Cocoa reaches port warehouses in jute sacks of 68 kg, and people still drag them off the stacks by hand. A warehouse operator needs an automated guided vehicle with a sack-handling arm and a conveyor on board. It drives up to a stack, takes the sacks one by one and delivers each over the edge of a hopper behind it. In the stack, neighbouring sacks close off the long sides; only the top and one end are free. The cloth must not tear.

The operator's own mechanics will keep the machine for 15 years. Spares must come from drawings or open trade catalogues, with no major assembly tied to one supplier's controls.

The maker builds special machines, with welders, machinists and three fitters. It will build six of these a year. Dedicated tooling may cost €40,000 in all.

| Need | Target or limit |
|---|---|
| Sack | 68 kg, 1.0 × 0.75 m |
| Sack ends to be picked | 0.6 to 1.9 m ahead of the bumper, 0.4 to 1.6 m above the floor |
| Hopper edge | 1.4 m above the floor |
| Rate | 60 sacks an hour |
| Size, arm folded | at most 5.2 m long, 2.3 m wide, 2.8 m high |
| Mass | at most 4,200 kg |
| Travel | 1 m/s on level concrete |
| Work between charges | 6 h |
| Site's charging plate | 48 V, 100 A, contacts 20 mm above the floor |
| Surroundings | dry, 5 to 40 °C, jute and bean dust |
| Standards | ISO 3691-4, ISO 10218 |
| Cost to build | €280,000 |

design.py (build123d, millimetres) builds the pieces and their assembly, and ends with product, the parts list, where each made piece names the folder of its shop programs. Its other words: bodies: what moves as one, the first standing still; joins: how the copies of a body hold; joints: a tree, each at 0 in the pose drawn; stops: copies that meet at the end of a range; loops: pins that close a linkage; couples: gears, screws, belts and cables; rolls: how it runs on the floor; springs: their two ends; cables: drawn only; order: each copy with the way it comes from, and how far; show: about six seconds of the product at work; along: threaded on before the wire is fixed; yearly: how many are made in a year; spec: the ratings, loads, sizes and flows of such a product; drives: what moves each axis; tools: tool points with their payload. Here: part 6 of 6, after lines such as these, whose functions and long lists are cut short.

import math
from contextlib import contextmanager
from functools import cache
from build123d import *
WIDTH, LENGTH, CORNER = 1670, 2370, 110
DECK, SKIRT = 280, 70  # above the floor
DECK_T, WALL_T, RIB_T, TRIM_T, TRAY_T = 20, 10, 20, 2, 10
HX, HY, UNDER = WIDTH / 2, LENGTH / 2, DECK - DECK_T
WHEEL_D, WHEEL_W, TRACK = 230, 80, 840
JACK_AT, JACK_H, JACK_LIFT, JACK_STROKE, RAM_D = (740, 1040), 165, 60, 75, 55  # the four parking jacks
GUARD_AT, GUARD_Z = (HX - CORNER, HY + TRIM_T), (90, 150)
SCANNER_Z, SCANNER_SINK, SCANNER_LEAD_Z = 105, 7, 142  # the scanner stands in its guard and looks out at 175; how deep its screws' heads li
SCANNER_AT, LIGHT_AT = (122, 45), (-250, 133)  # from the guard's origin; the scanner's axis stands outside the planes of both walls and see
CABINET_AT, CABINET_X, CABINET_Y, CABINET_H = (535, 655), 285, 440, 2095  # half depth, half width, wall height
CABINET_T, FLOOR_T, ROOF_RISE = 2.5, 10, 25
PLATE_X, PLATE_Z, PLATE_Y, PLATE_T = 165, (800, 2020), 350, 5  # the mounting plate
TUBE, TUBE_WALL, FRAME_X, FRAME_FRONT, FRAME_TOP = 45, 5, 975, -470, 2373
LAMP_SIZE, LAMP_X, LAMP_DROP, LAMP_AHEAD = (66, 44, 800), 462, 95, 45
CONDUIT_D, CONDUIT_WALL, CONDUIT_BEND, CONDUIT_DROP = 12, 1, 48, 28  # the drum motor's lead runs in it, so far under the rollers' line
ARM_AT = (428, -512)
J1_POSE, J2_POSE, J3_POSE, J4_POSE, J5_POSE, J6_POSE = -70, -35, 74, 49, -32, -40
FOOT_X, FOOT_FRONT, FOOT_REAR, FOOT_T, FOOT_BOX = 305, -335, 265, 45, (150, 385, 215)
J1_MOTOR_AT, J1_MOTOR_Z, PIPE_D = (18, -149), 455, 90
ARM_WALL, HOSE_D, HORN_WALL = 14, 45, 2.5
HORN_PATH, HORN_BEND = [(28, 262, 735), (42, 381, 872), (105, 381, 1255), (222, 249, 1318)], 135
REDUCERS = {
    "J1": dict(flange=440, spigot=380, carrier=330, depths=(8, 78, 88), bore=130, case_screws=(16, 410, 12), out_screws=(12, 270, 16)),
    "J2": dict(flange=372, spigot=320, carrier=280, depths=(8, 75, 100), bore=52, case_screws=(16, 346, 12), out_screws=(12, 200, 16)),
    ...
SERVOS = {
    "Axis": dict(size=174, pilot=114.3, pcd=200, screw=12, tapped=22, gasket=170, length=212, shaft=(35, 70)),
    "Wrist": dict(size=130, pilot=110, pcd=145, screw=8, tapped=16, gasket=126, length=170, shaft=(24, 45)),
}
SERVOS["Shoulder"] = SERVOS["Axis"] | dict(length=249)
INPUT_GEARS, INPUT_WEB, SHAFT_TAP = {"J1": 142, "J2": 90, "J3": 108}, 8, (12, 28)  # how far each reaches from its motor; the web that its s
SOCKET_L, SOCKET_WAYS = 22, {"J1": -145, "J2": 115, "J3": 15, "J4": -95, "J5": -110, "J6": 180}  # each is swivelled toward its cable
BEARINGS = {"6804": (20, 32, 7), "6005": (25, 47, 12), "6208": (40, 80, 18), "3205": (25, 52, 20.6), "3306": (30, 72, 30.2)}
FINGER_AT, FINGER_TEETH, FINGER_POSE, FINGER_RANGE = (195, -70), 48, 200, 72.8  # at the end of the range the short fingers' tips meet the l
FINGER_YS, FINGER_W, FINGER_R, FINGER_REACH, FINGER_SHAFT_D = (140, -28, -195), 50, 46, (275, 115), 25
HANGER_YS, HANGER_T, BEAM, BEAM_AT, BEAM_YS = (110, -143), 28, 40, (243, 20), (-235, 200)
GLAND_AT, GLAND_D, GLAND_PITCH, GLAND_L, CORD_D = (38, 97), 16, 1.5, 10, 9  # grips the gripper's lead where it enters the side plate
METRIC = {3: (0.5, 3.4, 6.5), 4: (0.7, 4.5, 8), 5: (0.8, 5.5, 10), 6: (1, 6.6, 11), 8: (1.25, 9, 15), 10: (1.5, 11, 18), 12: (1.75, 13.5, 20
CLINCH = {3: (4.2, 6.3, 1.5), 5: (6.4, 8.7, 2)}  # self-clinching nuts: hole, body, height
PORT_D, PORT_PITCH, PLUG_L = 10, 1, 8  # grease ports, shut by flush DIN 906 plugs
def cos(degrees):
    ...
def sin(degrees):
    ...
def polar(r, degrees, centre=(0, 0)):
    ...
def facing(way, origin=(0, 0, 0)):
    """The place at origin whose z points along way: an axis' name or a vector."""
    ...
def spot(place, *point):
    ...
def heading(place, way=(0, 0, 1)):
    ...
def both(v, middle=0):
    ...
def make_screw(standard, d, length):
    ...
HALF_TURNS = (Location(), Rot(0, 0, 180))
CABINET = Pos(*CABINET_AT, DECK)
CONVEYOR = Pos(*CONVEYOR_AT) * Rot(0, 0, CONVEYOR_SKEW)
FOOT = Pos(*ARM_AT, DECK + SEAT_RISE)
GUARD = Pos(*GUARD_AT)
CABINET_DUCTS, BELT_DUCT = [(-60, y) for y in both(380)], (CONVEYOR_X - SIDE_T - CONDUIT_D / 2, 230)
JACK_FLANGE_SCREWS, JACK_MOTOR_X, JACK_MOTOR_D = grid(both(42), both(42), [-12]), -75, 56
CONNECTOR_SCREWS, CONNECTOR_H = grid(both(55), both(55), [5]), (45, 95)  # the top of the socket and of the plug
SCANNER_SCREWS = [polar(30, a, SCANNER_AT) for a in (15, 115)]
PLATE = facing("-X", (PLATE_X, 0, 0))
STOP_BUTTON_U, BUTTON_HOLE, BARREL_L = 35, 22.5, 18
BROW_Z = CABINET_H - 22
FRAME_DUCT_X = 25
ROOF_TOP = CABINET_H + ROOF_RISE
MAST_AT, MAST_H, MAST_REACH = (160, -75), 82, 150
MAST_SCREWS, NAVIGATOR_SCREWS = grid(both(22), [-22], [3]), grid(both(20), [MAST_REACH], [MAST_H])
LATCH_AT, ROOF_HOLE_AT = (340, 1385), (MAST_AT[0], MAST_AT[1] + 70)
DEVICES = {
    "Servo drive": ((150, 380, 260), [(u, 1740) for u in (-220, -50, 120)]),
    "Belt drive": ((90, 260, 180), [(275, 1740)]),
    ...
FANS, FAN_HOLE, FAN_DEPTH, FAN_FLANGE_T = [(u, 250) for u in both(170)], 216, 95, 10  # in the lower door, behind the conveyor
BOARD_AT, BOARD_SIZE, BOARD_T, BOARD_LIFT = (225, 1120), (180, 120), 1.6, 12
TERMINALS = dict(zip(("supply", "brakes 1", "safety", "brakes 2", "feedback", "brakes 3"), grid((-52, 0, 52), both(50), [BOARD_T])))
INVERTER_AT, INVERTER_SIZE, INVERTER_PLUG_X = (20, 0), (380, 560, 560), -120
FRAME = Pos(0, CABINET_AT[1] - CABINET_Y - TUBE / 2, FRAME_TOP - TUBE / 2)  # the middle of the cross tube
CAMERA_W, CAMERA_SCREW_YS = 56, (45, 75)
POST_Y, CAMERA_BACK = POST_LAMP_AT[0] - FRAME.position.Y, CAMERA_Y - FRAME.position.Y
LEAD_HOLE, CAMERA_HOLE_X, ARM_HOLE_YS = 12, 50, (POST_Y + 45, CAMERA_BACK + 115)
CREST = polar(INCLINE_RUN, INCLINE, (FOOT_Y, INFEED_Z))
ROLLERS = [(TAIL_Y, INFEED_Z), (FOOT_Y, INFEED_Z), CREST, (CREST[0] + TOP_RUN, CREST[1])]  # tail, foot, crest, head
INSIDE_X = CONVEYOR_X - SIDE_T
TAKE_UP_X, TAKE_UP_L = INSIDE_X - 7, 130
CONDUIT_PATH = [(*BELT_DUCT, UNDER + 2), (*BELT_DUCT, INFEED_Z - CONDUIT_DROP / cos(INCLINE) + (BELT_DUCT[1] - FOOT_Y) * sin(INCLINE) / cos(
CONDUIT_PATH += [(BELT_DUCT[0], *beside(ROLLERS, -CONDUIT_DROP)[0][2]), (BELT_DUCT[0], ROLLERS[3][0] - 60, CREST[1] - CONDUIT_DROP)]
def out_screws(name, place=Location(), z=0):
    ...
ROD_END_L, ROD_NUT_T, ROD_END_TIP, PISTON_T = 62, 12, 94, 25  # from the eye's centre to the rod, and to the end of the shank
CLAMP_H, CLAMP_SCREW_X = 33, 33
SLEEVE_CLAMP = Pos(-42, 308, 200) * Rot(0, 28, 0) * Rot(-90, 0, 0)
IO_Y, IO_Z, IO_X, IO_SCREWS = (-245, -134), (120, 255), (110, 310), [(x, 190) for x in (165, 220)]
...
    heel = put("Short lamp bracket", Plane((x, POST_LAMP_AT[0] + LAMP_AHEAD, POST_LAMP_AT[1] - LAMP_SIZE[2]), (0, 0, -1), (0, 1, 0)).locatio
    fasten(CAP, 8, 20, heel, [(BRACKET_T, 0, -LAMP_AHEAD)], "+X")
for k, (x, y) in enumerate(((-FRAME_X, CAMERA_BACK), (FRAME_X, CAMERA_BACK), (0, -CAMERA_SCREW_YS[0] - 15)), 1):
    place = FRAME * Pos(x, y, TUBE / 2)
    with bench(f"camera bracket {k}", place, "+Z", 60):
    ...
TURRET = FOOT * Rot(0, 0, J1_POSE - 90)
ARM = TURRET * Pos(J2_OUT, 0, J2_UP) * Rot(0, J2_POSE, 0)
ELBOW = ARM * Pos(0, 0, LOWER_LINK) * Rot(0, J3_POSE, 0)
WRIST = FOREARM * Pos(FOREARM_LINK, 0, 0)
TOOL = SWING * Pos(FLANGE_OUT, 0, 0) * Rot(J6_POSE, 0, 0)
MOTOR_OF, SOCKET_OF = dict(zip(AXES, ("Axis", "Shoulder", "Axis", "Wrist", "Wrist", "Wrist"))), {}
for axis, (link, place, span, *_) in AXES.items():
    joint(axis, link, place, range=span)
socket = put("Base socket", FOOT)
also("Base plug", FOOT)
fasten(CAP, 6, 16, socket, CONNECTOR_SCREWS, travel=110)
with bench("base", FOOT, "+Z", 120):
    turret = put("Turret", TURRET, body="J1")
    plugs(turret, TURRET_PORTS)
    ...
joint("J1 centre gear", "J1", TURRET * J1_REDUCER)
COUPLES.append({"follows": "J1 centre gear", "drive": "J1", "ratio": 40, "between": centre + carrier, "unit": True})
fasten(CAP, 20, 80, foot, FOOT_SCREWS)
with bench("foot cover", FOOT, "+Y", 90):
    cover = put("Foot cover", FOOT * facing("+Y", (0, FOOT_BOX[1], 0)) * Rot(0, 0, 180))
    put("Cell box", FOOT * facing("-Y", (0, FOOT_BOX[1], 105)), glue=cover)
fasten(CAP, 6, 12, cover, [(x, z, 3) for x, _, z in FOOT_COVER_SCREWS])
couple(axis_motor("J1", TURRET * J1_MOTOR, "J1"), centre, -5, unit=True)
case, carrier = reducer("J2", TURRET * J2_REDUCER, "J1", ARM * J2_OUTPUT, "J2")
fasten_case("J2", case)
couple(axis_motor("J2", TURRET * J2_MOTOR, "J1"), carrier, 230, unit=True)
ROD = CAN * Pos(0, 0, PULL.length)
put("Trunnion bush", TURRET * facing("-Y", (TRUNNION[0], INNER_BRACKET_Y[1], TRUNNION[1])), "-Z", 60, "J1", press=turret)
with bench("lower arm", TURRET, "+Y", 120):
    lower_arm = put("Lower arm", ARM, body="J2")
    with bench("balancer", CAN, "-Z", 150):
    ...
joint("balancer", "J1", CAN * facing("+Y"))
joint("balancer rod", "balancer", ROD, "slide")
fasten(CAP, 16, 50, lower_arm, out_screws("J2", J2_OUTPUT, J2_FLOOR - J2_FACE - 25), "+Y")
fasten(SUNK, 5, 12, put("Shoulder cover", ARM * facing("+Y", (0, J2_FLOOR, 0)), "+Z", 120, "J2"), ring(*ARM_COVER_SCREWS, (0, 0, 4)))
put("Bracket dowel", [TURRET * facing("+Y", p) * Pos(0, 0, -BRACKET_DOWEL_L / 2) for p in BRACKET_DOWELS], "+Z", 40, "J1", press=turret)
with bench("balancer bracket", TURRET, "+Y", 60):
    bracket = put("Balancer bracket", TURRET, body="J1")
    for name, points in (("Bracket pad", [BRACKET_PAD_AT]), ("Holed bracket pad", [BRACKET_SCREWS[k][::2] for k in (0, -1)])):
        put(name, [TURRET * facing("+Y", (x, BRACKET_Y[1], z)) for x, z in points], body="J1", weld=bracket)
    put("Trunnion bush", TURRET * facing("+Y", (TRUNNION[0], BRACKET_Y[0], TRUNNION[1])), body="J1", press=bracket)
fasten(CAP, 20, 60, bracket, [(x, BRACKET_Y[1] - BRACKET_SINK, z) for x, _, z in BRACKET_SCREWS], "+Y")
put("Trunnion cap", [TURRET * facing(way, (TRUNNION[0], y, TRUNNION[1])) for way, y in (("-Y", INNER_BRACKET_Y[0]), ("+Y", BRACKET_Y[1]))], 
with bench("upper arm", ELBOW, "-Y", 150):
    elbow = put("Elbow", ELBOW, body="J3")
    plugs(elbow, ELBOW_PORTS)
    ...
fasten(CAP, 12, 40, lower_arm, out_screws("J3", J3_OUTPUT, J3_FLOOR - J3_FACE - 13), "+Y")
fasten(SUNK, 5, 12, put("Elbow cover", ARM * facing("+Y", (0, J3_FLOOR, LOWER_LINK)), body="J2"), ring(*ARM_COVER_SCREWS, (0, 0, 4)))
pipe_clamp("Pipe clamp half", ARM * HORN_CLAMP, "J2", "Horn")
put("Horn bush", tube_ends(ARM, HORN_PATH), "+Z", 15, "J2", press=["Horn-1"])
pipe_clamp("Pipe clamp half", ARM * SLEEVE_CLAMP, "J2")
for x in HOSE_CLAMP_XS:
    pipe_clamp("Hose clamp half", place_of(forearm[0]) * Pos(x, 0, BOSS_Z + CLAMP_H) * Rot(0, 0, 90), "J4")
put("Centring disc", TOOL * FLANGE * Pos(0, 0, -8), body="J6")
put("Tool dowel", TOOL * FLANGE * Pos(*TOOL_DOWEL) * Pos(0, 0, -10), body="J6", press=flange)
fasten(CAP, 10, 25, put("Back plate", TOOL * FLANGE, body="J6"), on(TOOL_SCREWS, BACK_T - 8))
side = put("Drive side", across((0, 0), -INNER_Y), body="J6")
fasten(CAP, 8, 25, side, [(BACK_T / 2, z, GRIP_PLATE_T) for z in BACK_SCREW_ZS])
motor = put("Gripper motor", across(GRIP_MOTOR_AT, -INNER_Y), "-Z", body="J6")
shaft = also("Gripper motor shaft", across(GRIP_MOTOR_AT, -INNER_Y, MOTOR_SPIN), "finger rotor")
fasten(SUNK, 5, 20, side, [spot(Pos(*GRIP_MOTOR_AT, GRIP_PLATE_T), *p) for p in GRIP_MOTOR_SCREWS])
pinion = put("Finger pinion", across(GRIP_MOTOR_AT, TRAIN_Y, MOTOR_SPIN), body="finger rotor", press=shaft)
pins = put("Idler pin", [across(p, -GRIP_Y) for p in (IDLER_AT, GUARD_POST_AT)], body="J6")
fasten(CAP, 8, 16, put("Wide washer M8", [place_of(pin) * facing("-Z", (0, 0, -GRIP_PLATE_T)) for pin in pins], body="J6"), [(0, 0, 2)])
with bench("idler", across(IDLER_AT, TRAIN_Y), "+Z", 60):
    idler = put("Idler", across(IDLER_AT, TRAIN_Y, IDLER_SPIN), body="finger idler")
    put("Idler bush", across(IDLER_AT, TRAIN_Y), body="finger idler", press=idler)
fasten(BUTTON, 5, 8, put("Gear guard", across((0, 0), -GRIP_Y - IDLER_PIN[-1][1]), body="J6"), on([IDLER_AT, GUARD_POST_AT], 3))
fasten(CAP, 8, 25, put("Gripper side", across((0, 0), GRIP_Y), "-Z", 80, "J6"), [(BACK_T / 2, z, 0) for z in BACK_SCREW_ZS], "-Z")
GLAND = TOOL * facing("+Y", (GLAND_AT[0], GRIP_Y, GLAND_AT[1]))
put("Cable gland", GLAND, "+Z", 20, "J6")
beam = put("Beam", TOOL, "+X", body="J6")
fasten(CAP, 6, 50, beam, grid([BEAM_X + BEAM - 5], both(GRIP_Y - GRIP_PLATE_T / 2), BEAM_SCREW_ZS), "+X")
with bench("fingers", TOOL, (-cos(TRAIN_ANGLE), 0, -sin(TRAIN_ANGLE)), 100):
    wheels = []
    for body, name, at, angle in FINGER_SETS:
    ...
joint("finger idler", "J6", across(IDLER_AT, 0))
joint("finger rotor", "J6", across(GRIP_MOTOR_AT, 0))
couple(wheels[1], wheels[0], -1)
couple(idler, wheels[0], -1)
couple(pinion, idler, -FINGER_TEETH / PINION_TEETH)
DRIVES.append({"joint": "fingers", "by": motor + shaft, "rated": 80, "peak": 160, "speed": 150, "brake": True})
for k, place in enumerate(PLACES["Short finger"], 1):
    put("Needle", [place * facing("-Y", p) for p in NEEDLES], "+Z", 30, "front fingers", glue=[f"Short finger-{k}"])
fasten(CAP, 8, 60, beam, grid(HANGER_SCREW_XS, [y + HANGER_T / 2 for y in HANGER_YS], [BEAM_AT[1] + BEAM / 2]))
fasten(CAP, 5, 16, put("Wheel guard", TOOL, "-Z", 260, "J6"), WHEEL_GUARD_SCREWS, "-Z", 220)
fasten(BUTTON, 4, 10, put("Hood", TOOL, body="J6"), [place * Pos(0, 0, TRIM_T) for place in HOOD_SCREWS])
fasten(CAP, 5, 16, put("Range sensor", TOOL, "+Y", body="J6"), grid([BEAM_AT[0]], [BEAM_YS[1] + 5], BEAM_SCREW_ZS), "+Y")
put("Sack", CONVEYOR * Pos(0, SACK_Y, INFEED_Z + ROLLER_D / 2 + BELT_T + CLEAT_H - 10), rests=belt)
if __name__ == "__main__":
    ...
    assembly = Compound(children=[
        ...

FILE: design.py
        *copies("Cap screw M10x25", make_screw(CAP, 10, 25)),  # Cap screw M10x25
        *copies("Cap screw M10x30", make_screw(CAP, 10, 30)),  # Cap screw M10x30
        *copies("Cap screw M10x35", make_screw(CAP, 10, 35)),  # Cap screw M10x35
        *copies("Cap screw M10x45", make_screw(CAP, 10, 45)),  # Cap screw M10x45
        *copies("Cap screw M10x65", make_screw(CAP, 10, 65)),  # Cap screw M10x65
        *copies("Cap screw M10x80", make_screw(CAP, 10, 80)),  # Cap screw M10x80
        *copies("Cap screw M12x25", make_screw(CAP, 12, 25)),  # Cap screw M12x25
        *copies("Cap screw M12x30", make_screw(CAP, 12, 30)),  # Cap screw M12x30
        *copies("Cap screw M12x35", make_screw(CAP, 12, 35)),  # Cap screw M12x35
        *copies("Cap screw M12x40", make_screw(CAP, 12, 40)),  # Cap screw M12x40
        *copies("Cap screw M12x75", make_screw(CAP, 12, 75)),  # Cap screw M12x75
        *copies("Cap screw M16x50", make_screw(CAP, 16, 50)),  # Cap screw M16x50
        *copies("Cap screw M16x55", make_screw(CAP, 16, 55)),  # Cap screw M16x55
        *copies("Cap screw M20x60", make_screw(CAP, 20, 60)),  # Cap screw M20x60
        *copies("Cap screw M20x80", make_screw(CAP, 20, 80)),  # Cap screw M20x80
        *copies("Button screw M3x6", make_screw(BUTTON, 3, 6)),  # Button screw M3x6
        *copies("Button screw M4x10", make_screw(BUTTON, 4, 10)),  # Button screw M4x10
        *copies("Button screw M5x8", make_screw(BUTTON, 5, 8)),  # Button screw M5x8
        *copies("Button screw M5x10", make_screw(BUTTON, 5, 10)),  # Button screw M5x10
        *copies("Button screw M5x12", make_screw(BUTTON, 5, 12)),  # Button screw M5x12
        *copies("Button screw M5x16", make_screw(BUTTON, 5, 16)),  # Button screw M5x16
        *copies("Button screw M8x12", make_screw(BUTTON, 8, 12)),  # Button screw M8x12
    ])


# ------------------------------------------------------------------ materials and bought parts
S235, S355, SHEET, C45, GEAR_STEEL, IRON, ALUMINIUM = "mild steel S235", "structural steel S355", "steel DC01", "steel C45", "alloy steel 42CrMo4", "cast iron", "aluminium 6061-T6"
YELLOW, DECK_GREY, GREY, RED, DARK = "#c8c814 paint", "#414143 paint", "#555555 paint", "#e0202a paint", "#2e2e30 paint"


def made(material, finish, *names):
    return {name: {"folder": name.lower().replace(" ", "_"), "material": material, "finish": finish} for name in names}


def bought(unit, finish, **grams):
    """The parts of one bought unit, each with its mass."""
    return {name.replace("_", " "): {"bought": unit, "finish": finish, "grams": g} for name, g in grams.items()}


def threads(points, way, d, depth, male=False, pitch=None):
    """Threads that start at points of a face that looks along way."""
    return [{"male": male, "d": d, "pitch": pitch or METRIC.get(d, [1.5])[0], "from": rounded(p), "to": rounded(spot(facing(way, p), 0, 0, -depth))} for p in points]


PIECES = {
    **made(S355, DECK_GREY, "Deck", "Arm seat", "Left rib", "Right rib", "Rear rib", "Front rib", "Side wall", "End wall", "Corner wall", "Caster bearer", "Swing lug", "Spring seat", "Swing arm", "Pivot hub", "Droop stop", "Tray"),
    **made(SHEET, DECK_GREY, "Hatch", "Fascia"),
    **made(SHEET, RED, "Side panel", "End panel", "Red panel"),
    **made(SHEET, "#7a2e32 paint", "Side band", "End band"),
    **made("acrylic", "#e8d8d8 plastic", "Fascia window"),
    **made("acrylic", "white plastic", "Brow"),
    **made("acetal (POM)", "black plastic", "Belt shoe"),
    **made("PETG", "#4a4a4c plastic", "Wheel guard"),
    **made(ALUMINIUM, "aluminium", "Scanner guard", "Corner guard", "Guard gusset", "Guard rail", "Back plate", "Drive side", "Gripper side", "Beam", "Hanger", "Gear guard"),
    **made("aluminium 5052-H32", "aluminium", "Hood"),
    **made(SHEET, "white paint", "Control plate", "Stop plate"),
    **made(ALUMINIUM, "#4a4a4c paint", "Long finger", "Short finger"),
    **made(C45, "blackened steel", "Pivot pin", "Tool flange", "Centring disc", "Idler pin", "Pilot ring", "Bearing cover", "Jack block"),
    **made("stainless steel 420", "steel", "Needle"),
    **made(S235, "zinc steel", "End washer", "Cable pipe", "IO bracket", "Crush sleeve", "Mounting plate"),
    **made(S235, DECK_GREY, "Left conveyor side", "Right conveyor side", "Infeed bed", "Incline bed", "Top bed", "Conveyor tie", "Chute bar", "Conduit"),
    **made(S355, DECK_GREY, "Conveyor bearer", "Chute", "Chute ear"),
    **made(S235, GREY, "Cabinet floor", "Plate bar", "Frame bar"),
    **made(SHEET, GREY, "Outer shell", "Inner shell", "Roof", "Kick strip", "Lower door"),
    **made(SHEET, "#9a9a9c paint", "Upper door"),
    **made(S235, DARK, "Cross tube", "Frame arm", "Long lamp bracket", "Short lamp bracket", "Lamp post", "Camera foot", "Camera cheek", "Foot cover"),
    **made(S235, "#d0d0d0 paint", "Mast"),
    **made("FR4", "green", "Relay board"),
    **made(IRON, DECK_GREY, "Foot"),
    **made(IRON, YELLOW, "Turret", "Lower arm", "Elbow", "Forearm", "Neck", "Swing housing"),
    **made(S355, YELLOW, "Balancer can", "Front cap", "Rear cap", "Trunnion", "Balancer bracket", "Bracket pad", "Holed bracket pad", "Shoulder cover", "Elbow cover", "Horn"),
    **made(C45, YELLOW, "Rod pin"),
    **made(C45, "steel", "Piston"),
    **made("hardened shaft steel", "steel", "Balancer rod", "Tube shaft", "Core shaft", "Finger shaft"),
    **made("spring steel", "blackened steel", "Wheel spring", "Outer balancer spring", "Middle balancer spring", "Inner balancer spring"),
    **made(ALUMINIUM, YELLOW, "J5 cheek", "J6 cheek", "Cheek lid", "J5 lid"),
    **made(ALUMINIUM, DECK_GREY, "Collar"),
    **made(GEAR_STEEL, "steel", "J4 pinion", "J5 pinion", "J6 pinion", "J4 wheel", "J5 wheel", "J6 wheel", "Wrist pinion", "Wrist wheel", "Finger pinion", "Idler", "Finger wheel", "Cross shaft", "J6 pivot shaft"),
    **bought("LED signal light 24 V 8 W", "#5a5a5c plastic", End_light=350),
    **bought("diffuser for LED signal light", "white plastic", End_light_lens=90),
    **bought("safety laser scanner 24 V 6 W, 275 degrees", "black plastic", Scanner=700, Scanner_hood=300),
    **bought("twin-wheel swivel caster 125 mm, 900 kg", "#3a3a3c paint", Caster_plate=1700, Caster_fork=2200, Caster_wheels=3600),
    **bought("wheel gear motor 48 V 2 kW, planetary 40:1, with 24 V 18 W brake and encoder", DARK, Wheel_motor=24000, Wheel_shaft=4500),
    **bought("drive wheel 230 x 80, polyurethane on cast iron, bore 45 with keyway", "#3a3a3c paint", Drive_wheel=11500),
    **bought("electric lifting cylinder, 48 V 200 W motor and self-locking screw, 35 kN, stroke 75, with bus driver and two-channel load switch", DARK, Jack_housing=7000, Jack_ram=3200),
    **bought("keyed modular connector 400 V 32 A, with power, brake, encoder and bus inserts", "#9a9c9e paint", Base_socket=500, Base_plug=600),
    **bought("LiFePO4 battery 48 V 12 kWh with BMS, 160 A fuse and thermistors", "#30343a paint", Battery=110000),
    **bought("conveyor roller 80 x 730 with ball bearings and tapped shaft", DARK, Roller=6000, Roller_shaft=4500),
    **bought("drum motor 80 x 730, 400 V 0.55 kW, rubber-lagged, with gearbox, 24 V 12 W brake and shaft flats 17", DARK, Drum=6000, Drum_motor_shaft=17000),
    **bought("take-up roller 80 x 730 with ball bearings, shaft flats 17 and cross threads M8", DARK, Tail_roller=6000, Tail_shaft=4500),
    **bought("socket screw M8 x 130, threaded to the head, with a locking patch", "blackened steel", **{"Take-up screw": 48}),
    **bought("endless cleated cross-rigid PVC belt 720 x 4, cleats 44, two guide strips 8 x 5", "#404042 rubber", Belt=38000),
    **bought("jute sack of cocoa beans", "#8f8a48 fabric", Sack=68000),
    **bought("emergency stop button 22 mm, 24 V", "red plastic", Stop_button=50),
    **bought("push button 22 mm, 24 V", "red plastic", Push_button=20),
    **bought("green push button 22 mm, 24 V", "green plastic", Start_button=20),
    **bought("RJ45 coupler with ring nut for a 22 mm socket", "black plastic", Socket_coupler=20),
    **bought("key selector 22 mm, 24 V", "black plastic", Selector=40),
    **bought("Ethernet service socket 22 mm with cap", "#3a3a3c plastic", Service_socket=40),
    **bought("contact block with ring nut for 22 mm devices", "black plastic", Contact_block=30),
    **bought("LED status display 24 V 2 W", "black plastic", Display=40),
    **bought("passive RFID tag", "white plastic", Tag=15),
    **bought("dual-axis servo drive 400 V 2 x 32 A peak with safe stop 1, safe torque off, safe limits, braking chopper and a brake output for each axis", "#70747a paint", Servo_drive=11000),
    **bought("frequency inverter 400 V 0.75 kW with safe torque off and a safe brake output 24 V 1 A", "#70747a paint", Belt_drive=2500),
    **bought("robot and vision controller 24 V 120 W with fused outputs", "#70747a paint", Controller=5000),
    **bought("safety PLC 24 V 10 W, PL e, with pulse-tested delayed outputs and feedback inputs", "yellow plastic", Safety_PLC=1100),
    **bought("two-channel motor driver 48 V 120 A peak with its own fuse, safe torque off and two safe brake outputs 24 V 1 A", "#70747a paint", Wheel_driver=2500),
    **bought("DC converter 48 V to 24 V 40 A", "aluminium", Converter=1800),
    **bought("lighting controller 24 V with six fused outputs of 2.5 A, on the bus", "#70747a paint", Lamp_driver=600),
    **bought("fuse block 24 V with eight ways: two of 16 A, 6 A, two of 4 A and three of 2 A", "grey plastic", Fuse_block=400),
    **bought("braking resistor 22 ohm 1 kW, 25 kW peak, in a guard, with thermal switch", "aluminium", Braking_resistor=4500),
    **bought("two-pole DC contactor 48 V 400 A, coil 24 V with suppressor, and mirror contact", "black plastic", Contactor=1300),
    **bought("two-pole fuse switch 48 V 315 A for NH2 links, with extension shaft", "grey plastic", Fuse_switch=5200, Switch_shaft=200),
    **bought("fuse holder 48 V for links up to 32 A", "grey plastic", Fuse_holder=250),
    **bought("earth terminal bar", "brass", Earth_bar=300),
    **bought("ring terminal M5 for 6 mm2", "brass", Earth_lug=3),
    **bought("two-pole charging collector 48 V 100 A with fuse, its shoes sprung by 10", "black plastic", Collector=1500),
    **bought("filter fan 260 x 260 with mat and finger guard, 24 V 25 W, 230 m3/h", "#555555 plastic", Fan=1700),
    **bought("inverter 48 V to 3 x 400 V, 12 kVA, with soft start, breaker and insulation monitor", "#70747a paint", Inverter=150000),
    **bought("spacer 6 x 3.2 x 12", "white plastic", Board_spacer=1),
    **bought("door-coupled rotary handle for an 8 shaft and a 22.5 hole", "black plastic", Handle_base=20, Door_handle=70),
    **bought("ring nut M22 x 1.5", "zinc steel", Handle_nut=18),
    **bought("navigation laser scanner 24 V 5 W", "black plastic", Navigator=450),
    **bought("LED light bar 800 mm, 24 V 40 W", DARK, Lamp=2400),
    **bought("LED light bar 800 mm, 24 V 40 W", "white plastic", Lamp_lens=200),
    **bought("3D camera 24 V 12 W", "black plastic", Camera=900),
    **bought("push-in rubber grommet for a 12 hole", "black rubber", Grommet=1),
    **bought("push-in rubber end bush for tube 45 x 2.5", "#c8c814 rubber", Horn_bush=6),
    **bought("ribbed plug for square tube 45 x 5", "black plastic", Tube_plug=20),
    **bought("backup cells 6 V for the encoders, in a box", "black plastic", Cell_box=650),
    **bought("AC servo motor 400 V 4.5 kW, 22 N m, with 24 V brake and absolute encoder", DARK, Axis_motor_case=15000, Axis_motor_rotor=6000, Axis_motor_brake=2300, Axis_motor_socket=60),
    **bought("AC servo motor 400 V 4.5 kW, 22 N m, with 24 V brake and absolute encoder", YELLOW, Axis_motor_encoder=700),
    **bought("AC servo motor 400 V 5 kW, 30 N m, with 24 V brake and absolute encoder", DARK, Shoulder_motor_case=18500, Shoulder_motor_rotor=7700, Shoulder_motor_brake=2300, Shoulder_motor_socket=60),
    **bought("AC servo motor 400 V 5 kW, 30 N m, with 24 V brake and absolute encoder", YELLOW, Shoulder_motor_encoder=700),
    **bought("flat seal NBR 114 x 170 x 1", "black rubber", Axis_gasket=16),
    **bought("flat seal NBR 110 x 126 x 1", "black rubber", Wrist_gasket=4),
    **bought("AC servo motor 400 V 2 kW, 8.5 N m, with 24 V brake and absolute encoder", DARK, Wrist_motor_case=6000, Wrist_motor_rotor=2300, Wrist_motor_brake=900, Wrist_motor_socket=60),
    **bought("AC servo motor 400 V 2 kW, 8.5 N m, with 24 V brake and absolute encoder", YELLOW, Wrist_motor_encoder=300),
    **bought("hollow cycloidal reducer 200:1, 3600 N m, with main bearings", DARK, J1_reducer_case=38000, J1_reducer_carrier=42000, J1_reducer_seal=200, J1_centre_gear=8000, J1_input_gear=1500),
    **bought("cycloidal reducer 230:1, 5400 N m, with main bearings", YELLOW, J2_reducer_case=28000, J2_reducer_carrier=38000, J2_reducer_seal=180, J2_input_gear=800),
    **bought("cycloidal reducer 210:1, 3800 N m, with main bearings", YELLOW, J3_reducer_case=19000, J3_reducer_carrier=25000, J3_reducer_seal=150, J3_input_gear=1000),
    **bought("hollow cycloidal reducer 50:1, 1000 N m, with a crossed-roller main bearing for 4400 N m, 8800 peak", DARK, J4_reducer_case=7000, J4_reducer_carrier=8000, J4_reducer_seal=100, J4_input_sleeve=1800),
    **bought("cycloidal reducer 33:1, 1000 N m, with main bearings and a keyed input shaft", YELLOW, Wrist_reducer_case=3800, Wrist_reducer_carrier=4500, Wrist_reducer_seal=80),
    **bought("cycloidal reducer 33:1, 1000 N m, with main bearings and a keyed input shaft", "steel", J5_input_shaft=400, J6_input_shaft=530),
    **bought("lapped pair of hardened mitre gears, module 2, 32 teeth, bored 40 and 20 with keyways", "steel", J5_bevel_pinion=360, J5_bevel_wheel=255),
    **bought("lapped pair of hardened mitre gears, module 2, 22 teeth, bored 20 and keyed in the hubs only", "steel", J6_bevel_pinion=150, J6_bevel_wheel=150),
    **bought("sealed drawn-cup needle bearing HK2020-2RS, 20 x 26 x 20", "steel", Needle_bearing=22),
    **bought("shaft seal NBR 90 x 110 x 12", "black rubber", Pipe_seal=60),
    **bought("shaft seal NBR 25 x 35 x 7", "black rubber", Pivot_seal=5),
    **bought("shaft seal NBR 25 x 38 x 7", "black rubber", Cheek_seal=7),
    **bought("taper plug DIN 906 M10 x 1", "zinc steel", Grease_plug=4),
    **bought("ground spacer ring 20 x 24 x 6", "steel", Core_spacer=6),
    **bought("hardened dowel pin ISO 8734 12 m6 x 35", "steel", Cheek_dowel=31),
    **bought("hardened dowel pin ISO 8734 20 m6 x 70", "steel", Bracket_dowel=172),
    **bought("hardened dowel pin ISO 8734 8 x 20", "steel", Carrier_dowel=8),
    **bought("oil-impregnated bronze bush 20 x 24 x 16", "bronze", Idler_bush=16),
    **bought("thin nut M24 x 2", "zinc steel", Rod_nut=55),
    **bought("wide washer 8.4 x 24 x 2", "zinc steel", Wide_washer_M8=6),
    **bought("bronze bush 25 x 32 x 25", "bronze", Pivot_bush=70),
    **bought("bronze bush 40 x 48 x 35", "bronze", Rod_bush=170, Trunnion_bush=170),
    **bought("push-in rubber sealing cap for a 48 bore", "#c8c814 rubber", Trunnion_cap=25),
    **bought("bronze bush 25 x 32 x 30", "bronze", Finger_bush=85),
    **bought("rod end ISO 12240-4 K 25, male M24 x 2, with two spacers", "steel", Rod_end=650),

    **bought("half of a pipe clamp DIN 3015, 45 mm, aluminium", YELLOW, Pipe_clamp_half=130),
    **bought("half of a pipe clamp DIN 3015, 45 mm, polyamide", "#77797c plastic", Hose_clamp_half=50),
    **bought("rubber-lined cable clamp 36 on a foot", "zinc steel", Harness_clip=65),
    **bought("hose end clamp 45 on a foot, with a rubber star that grips the lead", "#38383a plastic", Hose_clip=60),
    **bought("one-hole saddle clip for 12 conduit", "zinc steel", Saddle=4),
    **bought("push-in rubber end bush for tube 12 x 1", "black rubber", Conduit_bush=1),
    **bought("junction box with a keyed M23 hybrid connector, 48 V 28 A and bus", "#9a9c9e plastic", Tool_box=180, Tool_plug=70),
    **bought("strain-relief cable gland M16 x 1.5", "nickel", Cable_gland=20),
    **bought("IO module 24 V, 8 x M12 of 4 A", "#9a9c9e plastic", IO_module=500),
    **bought("planetary gear motor 48 V 250 W, 40 N m, with bus driver, sensor input, 100 N m brake and encoder", "black paint", Gripper_motor=3200, Gripper_motor_shaft=300),
    **bought("laser range sensor 24 V 2 W on its bracket", "#9a9c9e plastic", Range_sensor=380),
    **bought("parallel key DIN 6885 A 6 x 6 x 14", "steel", Core_key=4, Tube_key=4, Wheel_key=4, Bevel_key=4),
    **bought("parallel key DIN 6885 A 6 x 6 x 10", "steel", Wrist_key=3),
    **bought("parallel key DIN 6885 A 6 x 6 x 40", "steel", Finger_key=11),
    **{f"Clinch nut M{m}": {"bought": f"CLINCH M{m}"} for m in CLINCH},
    "Earth stud": {"bought": "STUD M5x10"},
    "Nut M5": {"bought": "ISO4032 M5"},
    "Washer M8": {"bought": "ISO7089 M8"},
    "Foot dowel": {"bought": "ISO2338 16x60"},
    "Tool dowel": {"bought": "ISO2338 10x20"},
    "J1 stop pin": {"bought": "ISO2338 20x100", "finish": YELLOW},
    **{f"Bearing {code} {ring} ring": {"bought": f"BEARING {code}" if code in ("6804", "6005") else f"ball bearing {code}, {d} x {outer} x {width}", "finish": "steel"} for code, (d, outer, width) in BEARINGS.items() for ring in ("outer", "inner")},
    **{name: {"bought": f"{standard} M{d}x{length}"} for name, (standard, d, length) in SCREWS.items()},
}
PIECES["Sack"]["prop"] = True
for name in ("Belt", "Pipe seal", "Pivot seal", "Cheek seal", "Grommet", "Horn bush", "Conduit bush", "Trunnion cap", "Axis gasket", "Wrist gasket"):
    PIECES[name]["material"] = "rubber"
ORIGIN = [(0, 0, 0)]
for names, tapped in (
    (["Scanner"], threads([(x - SCANNER_AT[0], y - SCANNER_AT[1], 0) for x, y in SCANNER_SCREWS], "-Z", 6, 14)),
    (["Wheel shaft"], threads([(0, 0, WHEEL_W / 2 - 1)], "+Z", 12, 28)),
    (["Navigator"], threads([(x, 0, 0) for x, _, _ in NAVIGATOR_SCREWS], "+Z", 5, 10)),
    (["Lamp"], threads([(0, 0, LAMP_SIZE[2] / 2)], "+Z", 8, 24) + threads([(0, 0, -LAMP_SIZE[2] / 2)], "-Z", 8, 24)),
    (["Camera"], threads([(CAMERA_W / 2, 0, 0)], "+X", 8, 14) + threads([(-CAMERA_W / 2, 0, 0)], "-X", 8, 14)),
    (["Roller shaft"], threads([(0, 0, INSIDE_X)], "+Z", 10, 24) + threads([(0, 0, -INSIDE_X)], "-Z", 10, 24)),
    (["Tail shaft"], threads([(-12.5, 0, z) for z in both(TAKE_UP_X)], "-X", 8, 25)),
    (["Take-up screw"], threads(ORIGIN, "+Z", 8, TAKE_UP_L, male=True)),
    (["Grease plug"], threads(ORIGIN, "+Z", PORT_D, PLUG_L, male=True, pitch=PORT_PITCH)),
    *(([f"{name} reducer carrier"], threads(out_screws(name), "+Z", r["out_screws"][2], 2 * r["out_screws"][2])) for name, r in REDUCERS.items() if name != "J4"),
    (["Axis motor rotor", "Shoulder motor rotor"], threads([(0, 0, SERVOS["Axis"]["shaft"][1])], "+Z", *SHAFT_TAP)),
    (["Cable gland"], threads(ORIGIN, "+Z", GLAND_D, GLAND_L, male=True, pitch=GLAND_PITCH)),
    (["Gripper motor"], threads(GRIP_MOTOR_SCREWS, "+Z", 5, 12)),
    (["Stop button", "Push button", "Start button", "Selector", "Service socket", "Handle base"], threads(ORIGIN, "+Z", 22, BARREL_L, male=True)),
    (["Contact block", "Socket coupler"], threads(ORIGIN, "+Z", 22, BARREL_L)),
    (["Handle nut"], threads(ORIGIN, "-Z", 22, 7)),
    (["Rod end"], threads([(0, 0, -37)], "+Z", 24, ROD_END_TIP - 37, male=True)),
    (["Rod nut"], threads(ORIGIN, "-Z", 24, ROD_NUT_T)),
):
    for name in names:
        PIECES[name]["threads"] = tapped


CABLES, HARNESS, HOSE_BLACK = [], "#c8c814 rubber", "#38383a rubber"


def route(d, *runs, bend=0, aside=(0, 0), apart=False):
    """Runs are (body, place, corners); a corner is rounded, to its own radius if it has one. In a bundle the cable lies aside from the line; with apart, so do its ends."""
    bodies, at, radii = zip(*((body, Vector(spot(place, *p[:3])), sum(p[3:])) for body, place, corners in runs for p in corners))
    ways = [(b - a).normalized() for a, b in zip(at, at[1:])]
    shift = lambda n, w: n * aside[0] + w.cross(n) * aside[1]
    u = Plane((0, 0, 0), z_dir=ways[0]).x_dir
    stations = [(bodies[0], at[0] + shift(u, ways[0]) * apart, ways[0])]
    for body, p, r, a, b in zip(bodies[1:], at[1:], radii[1:], ways, ways[1:]):
        back, v = (r or bend or 3.3 * d) * math.tan(math.radians(a.get_angle(b) / 2)), u - (a + b) * (u.dot(b) / (1 + a.dot(b)))
        stations += [(body, p + w * s + shift(n, w), w) for w, s, n in ((a, -back, u), (b, back, v))][: 1 + (back > 0.5)]
        u = v
    stations.append((bodies[-1], at[-1] + shift(u, ways[-1]) * apart, ways[-1]))
    return stations


def spiral(d, body, place, *arc):
    """A spiral cord, four diameters over its coils, that lies closed along an arc through three points."""
    line = Edge.make_three_point_arc(*(spot(place, *p) for p in arc))
    count, across = 4 * int(line.length / (1.1 * d)), line.normal()
    turns = [(line @ (k / count), line % (k / count), 90 * k) for k in range(count + 1)]
    return [(body, p + out * 1.5 * d, (way.cross(out) + way * 0.12).normalized()) for p, way, a in turns for out in [across * cos(a) + way.cross(across) * sin(a)]]


def lay(d, stations, finish="black rubber"):
    CABLES.append({"d": d, "finish": finish, "through": [[body, [round(v, 1) for v in p], rounded(way)] for body, p, way in stations]})


def cable(d, *runs, finish="black rubber", **words):
    lay(d, route(d, *runs, **words), finish)


def pair(d, *runs):
    """Plus and minus, side by side."""
    for side in both(d / 2 + 0.5):
        cable(d, *runs, bend=3.8 * d, aside=(0, side), apart=True)


def fixed(*corners, place=Location()):
    return "chassis", place, corners


def plug(name, k=0, side=0):
    """A device's plug, in the cabinet."""
    (w, h, d), points = DEVICES[name]
    return spot(PLATE, points[k][0] + both(w / 4)[side], points[k][1] - h / 2 + 20, PLATE_T + d + 12)


def terminal(name):
    return spot(PLATE * Pos(*BOARD_AT, PLATE_T + BOARD_LIFT), *TERMINALS[name])


def link(d, a, b, lane, draw=cable):
    """A lead between two points that face the cabinet's door; where they lie close, it hangs in a loop."""
    lane = min(lane, a[0] - 4 * d, b[0] - 4 * d)
    loop = [(lane, p[1] + math.copysign(4 * d, p[1] - q[1]), p[2] - 12 * d) for p, q in ((a, b), (b, a))] * (math.dist(a[1:], b[1:]) < 8 * d)
    draw(d, fixed(a, (lane, *a[1:]), *loop, (lane, *b[1:]), b, place=CABINET))


def down(start, duct, dx=0, dy=0, lane=-190):
    """From a plug to one of the cabinet's two ducts."""
    x, y = CABINET_DUCTS[duct]
    return fixed(start, (lane, *start[1:]), (lane, y + dy, start[2] - 200), (lane, y + dy, 420), (x + dx, y + dy, 160), place=CABINET)


def under(duct, dx=0, dy=0):
    return spot(CABINET, CABINET_DUCTS[duct][0] + dx, CABINET_DUCTS[duct][1] + dy)[:2]


FRONT_DUCT, REAR_DUCT = 0, 1
# Power: each battery has a pair of 70 mm2 behind its own fuse; from the fuse switch to the inverter the pair is 150 mm2.
MAIN_D = 22
x, y = under(REAR_DUCT, 10, -12)
pair(16, down(plug("Fuse switch"), REAR_DUCT, 10, -12), fixed((x, y, 170), (x - 90, 1152, 170), (190, 1152, 170), (190, 1087, 170)))
x, y = under(FRONT_DUCT, 12, 12)
pair(16, down(plug("Fuse switch"), FRONT_DUCT, 12, 12, -230), fixed((x, y, 165), (490, -380, 165), (515, -480, 120), (515, -1152, 120), (330, -1152, 170), (190, -1152, 170), (190, -1087, 170)))
link(MAIN_D, plug("Fuse switch", 0, 1), plug("Contactor", 0, 0), -60, pair)
link(MAIN_D, plug("Contactor", 0, 1), plug("Contactor", 1, 1), -30, pair)
link(16, plug("Contactor", 1, 0), plug("Wheel driver"), -100, pair)
a, top, INVERTER_X = plug("Contactor", 1, 0), FLOOR_T + INVERTER_SIZE[2] + 20, INVERTER_AT[0] + INVERTER_PLUG_X
pair(MAIN_D, fixed(a, (INVERTER_X, *a[1:]), (INVERTER_X, 180, 800), (INVERTER_X, 180, top), place=CABINET))
link(12, plug("Fuse switch", 0, 1), plug("Fuse holder"), -20)
link(12, plug("Fuse holder", 0, 1), plug("Converter"), -15)
for k in (1, 2):  # the jacks' and the gripper's
    link(9, plug("Contactor", 1, 0), plug("Fuse holder", k), -20)
for a, d in [(plug("Servo drive", k), 12) for k in range(3)] + [(plug("Belt drive"), 8)]:
    cable(d, fixed(a, (-170, *a[1:]), (-170, -180, 1250), (INVERTER_X, -180, 800), (INVERTER_X, -180, top), place=CABINET))
for k in range(2):
    link(8, plug("Servo drive", k, 1), plug("Servo drive", k + 1), -150)  # the common DC link
(w, h, d), [(u, v)] = DEVICES["Braking resistor"]
a, b = spot(PLATE, u + w / 4, v - h / 2 + 20, -d - 12), plug("Servo drive", 1, 1)
cable(8, fixed(a, (268, *a[1:]), (268, a[1], 2060), (-150, a[1], 2060), (-150, *b[1:]), b, place=CABINET))
link(12, plug("Converter", 0, 1), plug("Fuse block"), -50)
for d, b in ((9, plug("Controller")), (9, plug("Lamp driver")), (5, plug("Safety PLC")), (5, terminal("supply"))):
    link(d, plug("Fuse block", 0, 1), b, -50)
for name in ("Belt drive", "Wheel driver"):
    link(5, plug("Fuse block", 0, 1), plug(name, 0, 1), -140)  # the supply of their brake outputs
for fan in PLACES["Fan"]:
    a, b = plug("Fuse block", 0, 1), spot(CABINET.inverse() * fan, 0, FAN_HOLE / 2 - 1, -FAN_DEPTH / 2)
    cable(5, fixed(a, (b[0], *a[1:]), (*b[:2], 650), b, place=CABINET))
# Charging: the third contactor keeps the collector's shoes dead but at the dock.
x, y = under(FRONT_DUCT, -12, 0)
pair(12, down(plug("Contactor", 2, 1), FRONT_DUCT, -12, 0, -150), fixed((x, y, 232), (x + 10, 120, 232), (0, 120, 232), (0, 305, 232), (0, 305, SKIRT + 10)))
link(12, plug("Contactor", 2, 0), plug("Fuse switch", 0, 1), -120, pair)
link(5, plug("Controller", 0, 1), plug("Contactor", 2, 0), -35)
# Earth: each door, the cabinet, the chassis and the inverter have their own lead.
EARTH = plug("Earth bar", 0, 1)
for lug in PLACES["Earth lug"]:
    end, knee = (spot(CABINET.inverse() * lug, x, 0, 3.5) for x in (22, 52))
    way = [(-200, *EARTH[1:]), (-200, *knee[1:])] if knee[2] > FLOOR_T + 10 else [(knee[0], *EARTH[1:]), (*knee[:2], 700)]
    cable(6, fixed(EARTH, *way, knee, end, place=CABINET), finish="green rubber")
cable(6, fixed(plug("Earth bar"), (INVERTER_X + 20, *plug("Earth bar")[1:]), (INVERTER_X + 20, -195, 750), (INVERTER_X + 20, -195, top), place=CABINET), finish="green rubber")
# Control
for name in ("safety", "feedback"):
    link(5, plug("Safety PLC", 0, 1), terminal(name), -20)
for name in ("Safety PLC", "Lamp driver"):
    link(5, plug(name, 0, 1), plug("Controller", 0, 1), -40)
for drive in (plug("Wheel driver"), plug("Belt drive"), *(plug("Servo drive", k) for k in range(3))):
    link(5, plug("Controller", 0, 1), drive, -145)  # the bus
    link(5, plug("Safety PLC"), drive, -130)  # both channels of safe stop and safe torque off
for k in range(2):
    link(5, plug("Safety PLC", 0, k), plug("Contactor", k, 0), -30)  # coil and mirror contact
for k in range(3):
    link(5, terminal(f"brakes {k + 1}"), plug("Servo drive", k), -135)  # the brakes' supply, and the drive's "torque on"
for place, name in [(place, name) for part, name in (("Socket coupler", "Controller"), ("Contact block", "Safety PLC")) for place in PLACES[part]]:
    a, b, end = *(spot(CABINET.inverse() * place, 0, 0, z) for z in (-36, -56)), plug(name, 0, 1)
    y = math.copysign(372, b[1] or -1)
    cable(5, fixed(a, b, *([(188, y, b[2])] * (abs(b[1]) < 200)), (-45, y, b[2]), (-45, *end[1:]), end, place=CABINET))
RISER, LAMP_RISER = ([a, (-45, *a[1:]), (-45, 380, a[2]), (-45, 380, BROW_Z)] for a in (plug("Controller"), plug("Lamp driver", 0, 1)))
cable(5, fixed(*RISER, (200, 0, BROW_Z), (CABINET_X + TRIM_T, 0, BROW_Z), place=CABINET))
cable(5, fixed(*RISER, (*ROOF_HOLE_AT, BROW_Z), (*ROOF_HOLE_AT, ROOF_TOP + 45), (MAST_AT[0], MAST_AT[1] + MAST_REACH - 35, ROOF_TOP + 45), place=CABINET))
# Lamps and cameras, through the tubes of the frame
TO_FRAME, TO_LAMPS = (fixed(*riser, (FRAME_DUCT_X, -300, BROW_Z), place=CABINET) for riser in (RISER, LAMP_RISER))
DUCT_X = CABINET_AT[0] + FRAME_DUCT_X
for side in (1, -1):
    x, inside = side * FRAME_X, (DUCT_X, 0, -10)
    entry = [(DUCT_X, 60, -4), inside]
    cable(5, TO_LAMPS, fixed(*entry, (side * LAMP_X + 50, 0, -10), (side * LAMP_X, 0, 0), (side * LAMP_X, 0, LAMP_SIZE[0] / 2 - TUBE / 2 - LAMP_DROP), place=FRAME))
    cable(5, TO_LAMPS, fixed(*entry, (side * LAMP_X + 40, 0, -10), (side * LAMP_X, 0, 0), (side * LAMP_X, LAMP_SIZE[1] / 2 - TUBE / 2 - LAMP_AHEAD, 0), place=FRAME))
    cable(5, TO_LAMPS, fixed(*entry, (x - side * 60, 0, -10), (x, 0, 0), (x, ARM_HOLE_YS[0], 0), (x, ARM_HOLE_YS[0], -130), (x, POST_Y + LAMP_SIZE[1] / 2, -130), place=FRAME))
    cable(5, TO_FRAME, fixed(*entry, (x + side * 10, 0, -10), (x + side * 10, POST_Y - 60, -10), (x, ARM_HOLE_YS[1], 0), (x, ARM_HOLE_YS[1], 126), (x, CAMERA_BACK + 39, 126), place=FRAME))
cable(5, TO_FRAME, fixed(*entry, (CAMERA_HOLE_X, 0, -10), (CAMERA_HOLE_X, 0, 126), (0, 20, 126), (0, -21, 126), place=FRAME))
# Under the deck: scanners, signal lights, wheels and belt
LIGHT_X, CORNER_X, CORNER_Y = GUARD_AT[0] + LIGHT_AT[0], HX - CORNER / 2, HY - CORNER / 2
SCANNER_AXIS, JACK_LEAD_Z = spot(GUARD, *SCANNER_AT), 194
TO_SCANNER = [(*p, SCANNER_LEAD_Z) for p in ((CORNER_X - 40, CORNER_Y - 40), (CORNER_X, CORNER_Y), polar(50, 237, SCANNER_AXIS))]
cable(6, down(plug("Safety PLC"), REAR_DUCT, 15, 15), fixed((*under(REAR_DUCT, 15, 15), 175), (500, 1090, 175), *TO_SCANNER))
cable(6, down(plug("Safety PLC"), FRONT_DUCT, -20, 0), fixed((*under(FRONT_DUCT, -20, 0), 240), (455, 152, 240), (0, 152, 240), (-300, 125, 240), (-505, 125, 240), (-505, -100, 175)), fixed((505, 1090, 175), *TO_SCANNER, place=HALF_TURNS[1]))
for side in (1, -1):
    light = lambda end: [(side * LIGHT_X, end * 1125, LIGHT_AT[1]), (side * LIGHT_X, end * (HY + TRIM_T), LIGHT_AT[1])]
    cable(5, down(plug("Controller"), REAR_DUCT, -15, 15), fixed((*under(REAR_DUCT, -15, 15), LIGHT_AT[1]), *([(400, 1125, LIGHT_AT[1])] * (side < 0)), *light(1)))
    cable(5, down(plug("Controller"), FRONT_DUCT, 25, -10), fixed((*under(FRONT_DUCT, 25, -10), 185), (515, -360, 185), *([(515, -1125, LIGHT_AT[1])] * (side < 0)), *light(-1)))
    swing = f"{'left' if side > 0 else 'right'} swing arm"
    for d, x, dx in ((20, 140, -15), (8, 100, 5)):  # 4 x 10 mm2; brake and encoder
        cable(d, down(plug("Wheel driver", 0, 1), FRONT_DUCT, dx, 15), fixed((*under(FRONT_DUCT, dx, 15), 225), (460, 152, 225), (side * x, 152, 225)), (swing, Location(), [(side * x, 44.5, WHEEL_D / 2 + 44.5)]))
    for end, duct, way in ((1, REAR_DUCT, []), (-1, FRONT_DUCT, [(503, -360, 190), (503, -1000, JACK_LEAD_Z)])):
        x, lane = side * (JACK_AT[0] + JACK_MOTOR_X), end * (JACK_AT[1] + 65)
        corner = (503 if way else under(duct, 0, 2)[0], lane, JACK_LEAD_Z)
        to_jack = fixed((*under(duct, 0, 2), JACK_LEAD_Z), *way, corner, (x, lane, JACK_LEAD_Z), (x, end * (JACK_AT[1] + JACK_MOTOR_D / 2), JACK_LEAD_Z))
        for k, (d, source) in enumerate(((8, plug("Fuse holder", 1, 1)), (5, plug("Controller", 0, 1)), (5, plug("Safety PLC")))):  # power, bus, and both channels of the load switch
            cable(d, down(source, duct, 0, 2), to_jack, bend=30, aside=polar(4, 120 * k), apart=True)
IN_CONDUIT = [*((*p, CONDUIT_BEND) for p in CONDUIT_PATH[1:3]), (BELT_DUCT[0], ROLLERS[3][0] - 44, CREST[1] - CONDUIT_DROP), (BELT_DUCT[0], ROLLERS[3][0] - 9, CREST[1] - 9)]
cable(8, down(plug("Belt drive", 0, 1), FRONT_DUCT, -10, 20), fixed((*under(FRONT_DUCT, -10, 20), 230), (465, 170, 230)), fixed((*BELT_DUCT, 230), *IN_CONDUIT, place=CONVEYOR))
# The arm: one hybrid cable to each motor (power, brake, encoder), one to the I/O modules, and the gripper's power. They part at the connector in the foot.
x, y = under(FRONT_DUCT, 5, -5)
TO_SOCKET = fixed((x, y, 185), (500, -140, 185), (495, -380, 170), (*ARM_AT, 150), spot(FOOT, 0, 0, 0))
for k in range(6):
    cable(11, down(plug("Servo drive", k // 2, 1), FRONT_DUCT, 5, -5, -200), TO_SOCKET, bend=50, aside=polar(12, 60 * k))
for source in (plug("Controller"), plug("Fuse holder", 2, 1)):
    cable(8, down(source, FRONT_DUCT, 5, -5, -200), TO_SOCKET, bend=46)
TO_ARM = [("chassis", FOOT, [(0, 0, CONNECTOR_H[1]), (0, 0, 250)])]
SLEEVE = [("J1", TURRET, [(110, 150, 402), (213, 308, 402)]), ("J2", ARM, [spot(SLEEVE_CLAMP, 0, 0, 0), (20, 308, 317), (28, 215, 482)])]
CLIP_AT = spot(CLIP, 0, 0, clip_rise(CLIP_BORE))[::2]
in_plane = lambda y, *points: [(x, y, z) for x, z in points]
ROUND_THE_DRUM = [(-186, 186, 343), *in_plane(223, polar(215, 88), polar(195, 48), polar(190, 14)), (CLIP_AT[0], 203, CLIP_AT[1])]  # this length winds the other way at the far end of J3's range
UP_THE_ARM = [*TO_ARM, ("J1", TURRET, [(0, 0, 402)]), ("J1", TURRET, SLEEVE[0][2][1:]), SLEEVE[1], ("J2", ARM, [(21, 205, 668), *((*p, HORN_BEND) for p in HORN_PATH[1:3])]), ("J3", ELBOW, ROUND_THE_DRUM)]
# Each motor's cable: its way, and the corners that lead it to the side of the encoder's cap
for k, (axis, way, corners) in enumerate((
    ("J1", TO_ARM, [(0, 0, 402), (-25, -35, 480), (-100, -70, 685)]),
    ("J2", TO_ARM, [(0, 0, 402), (140, -82, 402), (230, -347, 480)]),
    ("J3", UP_THE_ARM, in_plane(-160, CLIP_AT)),
    ("J4", UP_THE_ARM, [*in_plane(40, CLIP_AT), (106, 40, 20), (106, 65, 165), (-58, 62, 165)]),
    ("J5", UP_THE_ARM, [*in_plane(-40, CLIP_AT), (106, -112, 20), (106, -118, 165), (-58, -118, 165)]),
    ("J6", UP_THE_ARM, [*in_plane(-40, CLIP_AT), (106, -112, 20), (106, -112, 135), (0, -165, 150), (-58, -165, 150)]),
)):
    body, place = ("J1", TURRET) if k < 2 else ("J3", ELBOW)
    cable(11, *way, (body, place, [*corners, spot(place.inverse() * SOCKET_OF[axis], 0, 0, SOCKET_L)]), bend=46, aside=polar(10, 90 * k + 45 * (k < 2)), finish=HARNESS)
IO_TOP, IO_BOTTOM = IO_Z[1] + 36, IO_Z[0] - 36
cable(8, *UP_THE_ARM, ("J3", ELBOW, [*in_plane(-173, CLIP_AT), (190, -173, 30), (190, -173, IO_BOTTOM)]), bend=46, finish=HARNESS)
POWER_IN, BUS_IN = (spot(TOOL_BOX, -20, v, 32) for v in both(12))

cable(8, *UP_THE_ARM, ("J3", ELBOW, [*in_plane(POWER_IN[1], CLIP_AT), (85, POWER_IN[1], 90), (85, *POWER_IN[1:]), POWER_IN]), bend=46, aside=polar(13.5, 225), finish=HARNESS)
cable(5, ("J3", ELBOW, [(150, -173, IO_TOP), (150, -173, IO_TOP + 24), (95, -173, IO_TOP + 24), (95, *BUS_IN[1:]), BUS_IN]))
cable(6, ("J3", ELBOW, [(150, -217, IO_TOP), (150, -217, IO_TOP + 24), (92, -217, IO_TOP + 24), (92, -217, IO_BOTTOM - 24), (150, -217, IO_BOTTOM - 24), (150, -217, IO_BOTTOM)]))
cable(5, ("chassis", FOOT, [(0, FOOT_BOX[1] - 70, 130), (0, 20, 130), (0, 20, 250)]), ("J1", TURRET, [(0, 0, 402), (-75, -60, 410), (-90, -70, 730), (*J1_MOTOR_AT, 730), (*J1_MOTOR_AT, J1_MOTOR_Z + SERVOS["Axis"]["length"] + 28)]))
cable(44, *SLEEVE, bend=135, finish=HARNESS)
HOSE_Z, HOSE_END = BOSS_Z + CLAMP_H, place_of("Hose clip-1") * Pos(0, 0, clip_rise(HOSE_D))
HOSE_LOOP = [(890, 0, HOSE_Z, HORN_BEND), (1000, 372, 165, HORN_BEND), (1228, 348, 188, HORN_BEND)]


def dress(start, end):
    """The hose's line, from before its first clamp to past the clip on the wrist."""
    return ("J4", place_of(forearm[0]), [(start, 0, HOSE_Z), *HOSE_LOOP]), ("J4", HOSE_END, [(85, 0, 0, HORN_BEND), (-end, 0, 0)])


cable(44, *dress(390, 46), finish=HOSE_BLACK)
# The gripper has one hybrid lead (2 x 1.5 mm2, 24 V and bus). It lies straight in the hose, gripped by the first clamp and by the clip at the end.
# Its slack is two spiral lengths in the open, which draw out to four times their closed length: 290 from the elbow's plug to the hose,
# where J4 asks 1050 at most, and 315 from the hose to the gland on the gripper, where J5 and J6 ask 1000.
TO_MOTOR = polar(33, 150, GRIP_MOTOR_AT)
lay(CORD_D, [
    *route(CORD_D, ("J3", ELBOW * TOOL_BOX, [TOOL_PLUG_AT, (TOOL_PLUG_AT[0] + 4, *TOOL_PLUG_AT[1:])])),
    *spiral(CORD_D, "J3", ELBOW, (362, -176, 190), (356, -150, 335), (335, -32, 385)),
    *route(CORD_D, *dress(375, 56)),
    *spiral(CORD_D, "J4", WRIST, (8, 165, 152), (95, 160, 255), (190, 215, 160)),
    *route(CORD_D, ("J6", GLAND, [(0, 0, 35), (0, 0, -50)]), ("J6", TOOL, [(TO_MOTOR[0], 30, TO_MOTOR[1])])),
], HOSE_BLACK)
a, b = polar(33, -50, GRIP_MOTOR_AT), polar(66, -50, GRIP_MOTOR_AT)
cable(5, ("J6", TOOL, [(a[0], 110, a[1]), (b[0], 110, b[1]), (b[0], BEAM_YS[1], b[1])]))  # the range sensor, on the gripper motor's input

product = {
    "name": "Mobile sack-handling cell",
    "yearly": 6,
    "pieces": PIECES,
    "bodies": {body: [copy for copy in BODY_OF if BODY_OF[copy] == body] for body in dict.fromkeys(BODY_OF.values())},
    # Every screw is set with thread locker, and reducers, cheeks and lids on flange sealant; neither is listed
    "joins": JOINS,
    "joints": JOINTS,
    # J5 is also turned by J4, and J6 by J4 and J5; the couples leave out these shares, which the controller offsets
    "couples": COUPLES,
    "loops": [{"between": ["balancer rod", "J2"], "at": rounded(ROD.position), "axis": rounded(heading(ROD, (0, 1, 0)))}],
    "springs": SPRINGS,
    "stops": STOPS,  # the arm's ranges, and the zone that keeps it off cabinet, lights and incline, are the drives' safety-rated limits; its stop pin and lugs have no buffers to meet
    # The arm runs only while the four jacks stand on the floor: they hold 16 kN m about the vertical, against J1's 7.8 at the peak.
    # The arm's speeds are those of each axis alone and lightly loaded; with a sack the controller slows it to the inverter's 12 kVA.
    "drives": DRIVES,
    "tools": [{"on": "Beam-1", "at": rounded(spot(TOOL, BEAM_AT[0], 0, FINGER_AT[1] - FINGER_REACH[1])), "payload_kg": 68}],
    "rolls": {"along": [0, -1, 0], "wheels": WHEELS},
    # 48 V, 315 A: two batteries, fuse switch, two contactors in series; from them the wheel driver (2 x 120 A peak), the inverter (272 A) and two fuse holders.
    #   The main pair is 150 mm2 for 125 C, which bears 400 A in the cabinet. Each wheel motor has a power cable of 4 x 10 mm2, and another for brake and encoder.
    #   Charging, 100 A: collector, third contactor, fuse switch.
    # 48 V, 20 A, behind the contactors: the four jacks (4 A each). Each has a bus lead from the controller, and a two-channel lead from its load switch to the safety PLC.
    # 48 V, 16 A, behind the contactors: the gripper motor (5.5 A rated, 11 A peak), by a lead of its own up the arm and the M23 connector at the elbow. Without power its brake holds the sack.
    # 400 V, 17 A: the inverter feeds three servo drives (J1 and J2, J3 and J4, J5 and J6) and the belt drive (drum motor). The drives share a DC link and its braking resistor.
    #   Each arm motor has one hybrid cable with power, earth, brake and encoder; the drum motor's, in its conduit, has power, earth and brake.
    # 24 V, 40 A, ahead of the contactors, with 33 A of load: converter, then the fuse block. Its ways, each as load / fuse:
    #   Controller 12 / 16 A: itself, cameras, navigator, display, signal lights, sockets, charging contactor, the drives' logic, the I/O modules and the gripper's bus (range sensor).
    #   Lamp driver 10 / 16 A: the six lamps. Relay board 4.2 / 6 A: the arm's brakes. Each fan 1 / 2 A.
    #   Belt drive 0.5 / 2 A and wheel driver 1.5 / 4 A: their safe brake outputs, which lift the drum motor's and the wheels' brakes only while their torque is on.
    #   Safety PLC 2 / 4 A: three stop buttons, selector, start, reset, both scanners, the contactors' coils and the jacks' load switches. It lets either the wheels run or, on the jacks, the arm.
    # Stop, by a button or a scanner's field: the five drives ramp down; 0.6 s later the PLC takes their torque off and drops both contactors and both brake relays,
    #   each on an output of its own. It resets only if the contactors' mirror contacts and the relays' force-guided contacts have all come back.
    # Start: contactors, inverter, torque on. Only then does each drive pull its release relay on the board, and lift each brake by that axis' own output.
    # 6 V: cells in the foot keep the encoders' counts; of their lead only the branch to J1 is drawn
    # The batteries' signal leads, the fieldbus shields and the plugs on the cables' ends, which are fitted after threading, are left out
    "cables": CABLES,
    "order": STEPS[0],
    "show": [
        {"move": {"roll": 400, "J1": 0, "J3": -12}, "seconds": 1},
        {"move": {"J1": 0, **dict.fromkeys(JACK_JOINTS, JACK_LIFT)}, "seconds": 0.6},  # it parks
        {"move": {"J1": 70, "J2": 30, "J3": -30, "J4": -J4_POSE, "J5": 30, "J6": -J6_POSE}, "seconds": 1.3},  # out to the stack
        {"move": {"J1": 70, "J2": 70, "J3": -52, "J5": 10}, "seconds": 1},
        {"move": {"J1": 70, "fingers": FINGER_RANGE}, "seconds": 0.5},  # pinch
        {"move": {"J1": 70, "J2": 20, "J3": -30, "J5": 40}, "seconds": 0.9},
        {"move": {"J1": 0, "J2": 0, "J3": -8, "J4": 0, "J5": 0, "J6": 0}, "seconds": 1.2},  # back over the infeed
        {"move": {"J1": 0, "J3": 0, "fingers": 0}, "seconds": 0.5},
        {"move": {"J1": 0, "belt": 720}, "seconds": 1.5, "steady": True},
    ],
    "spec": {"grams": 3700000, "loads": [{"on": "Chute-1", "newtons": 700, "way": [0, 0, -1]}]},
}
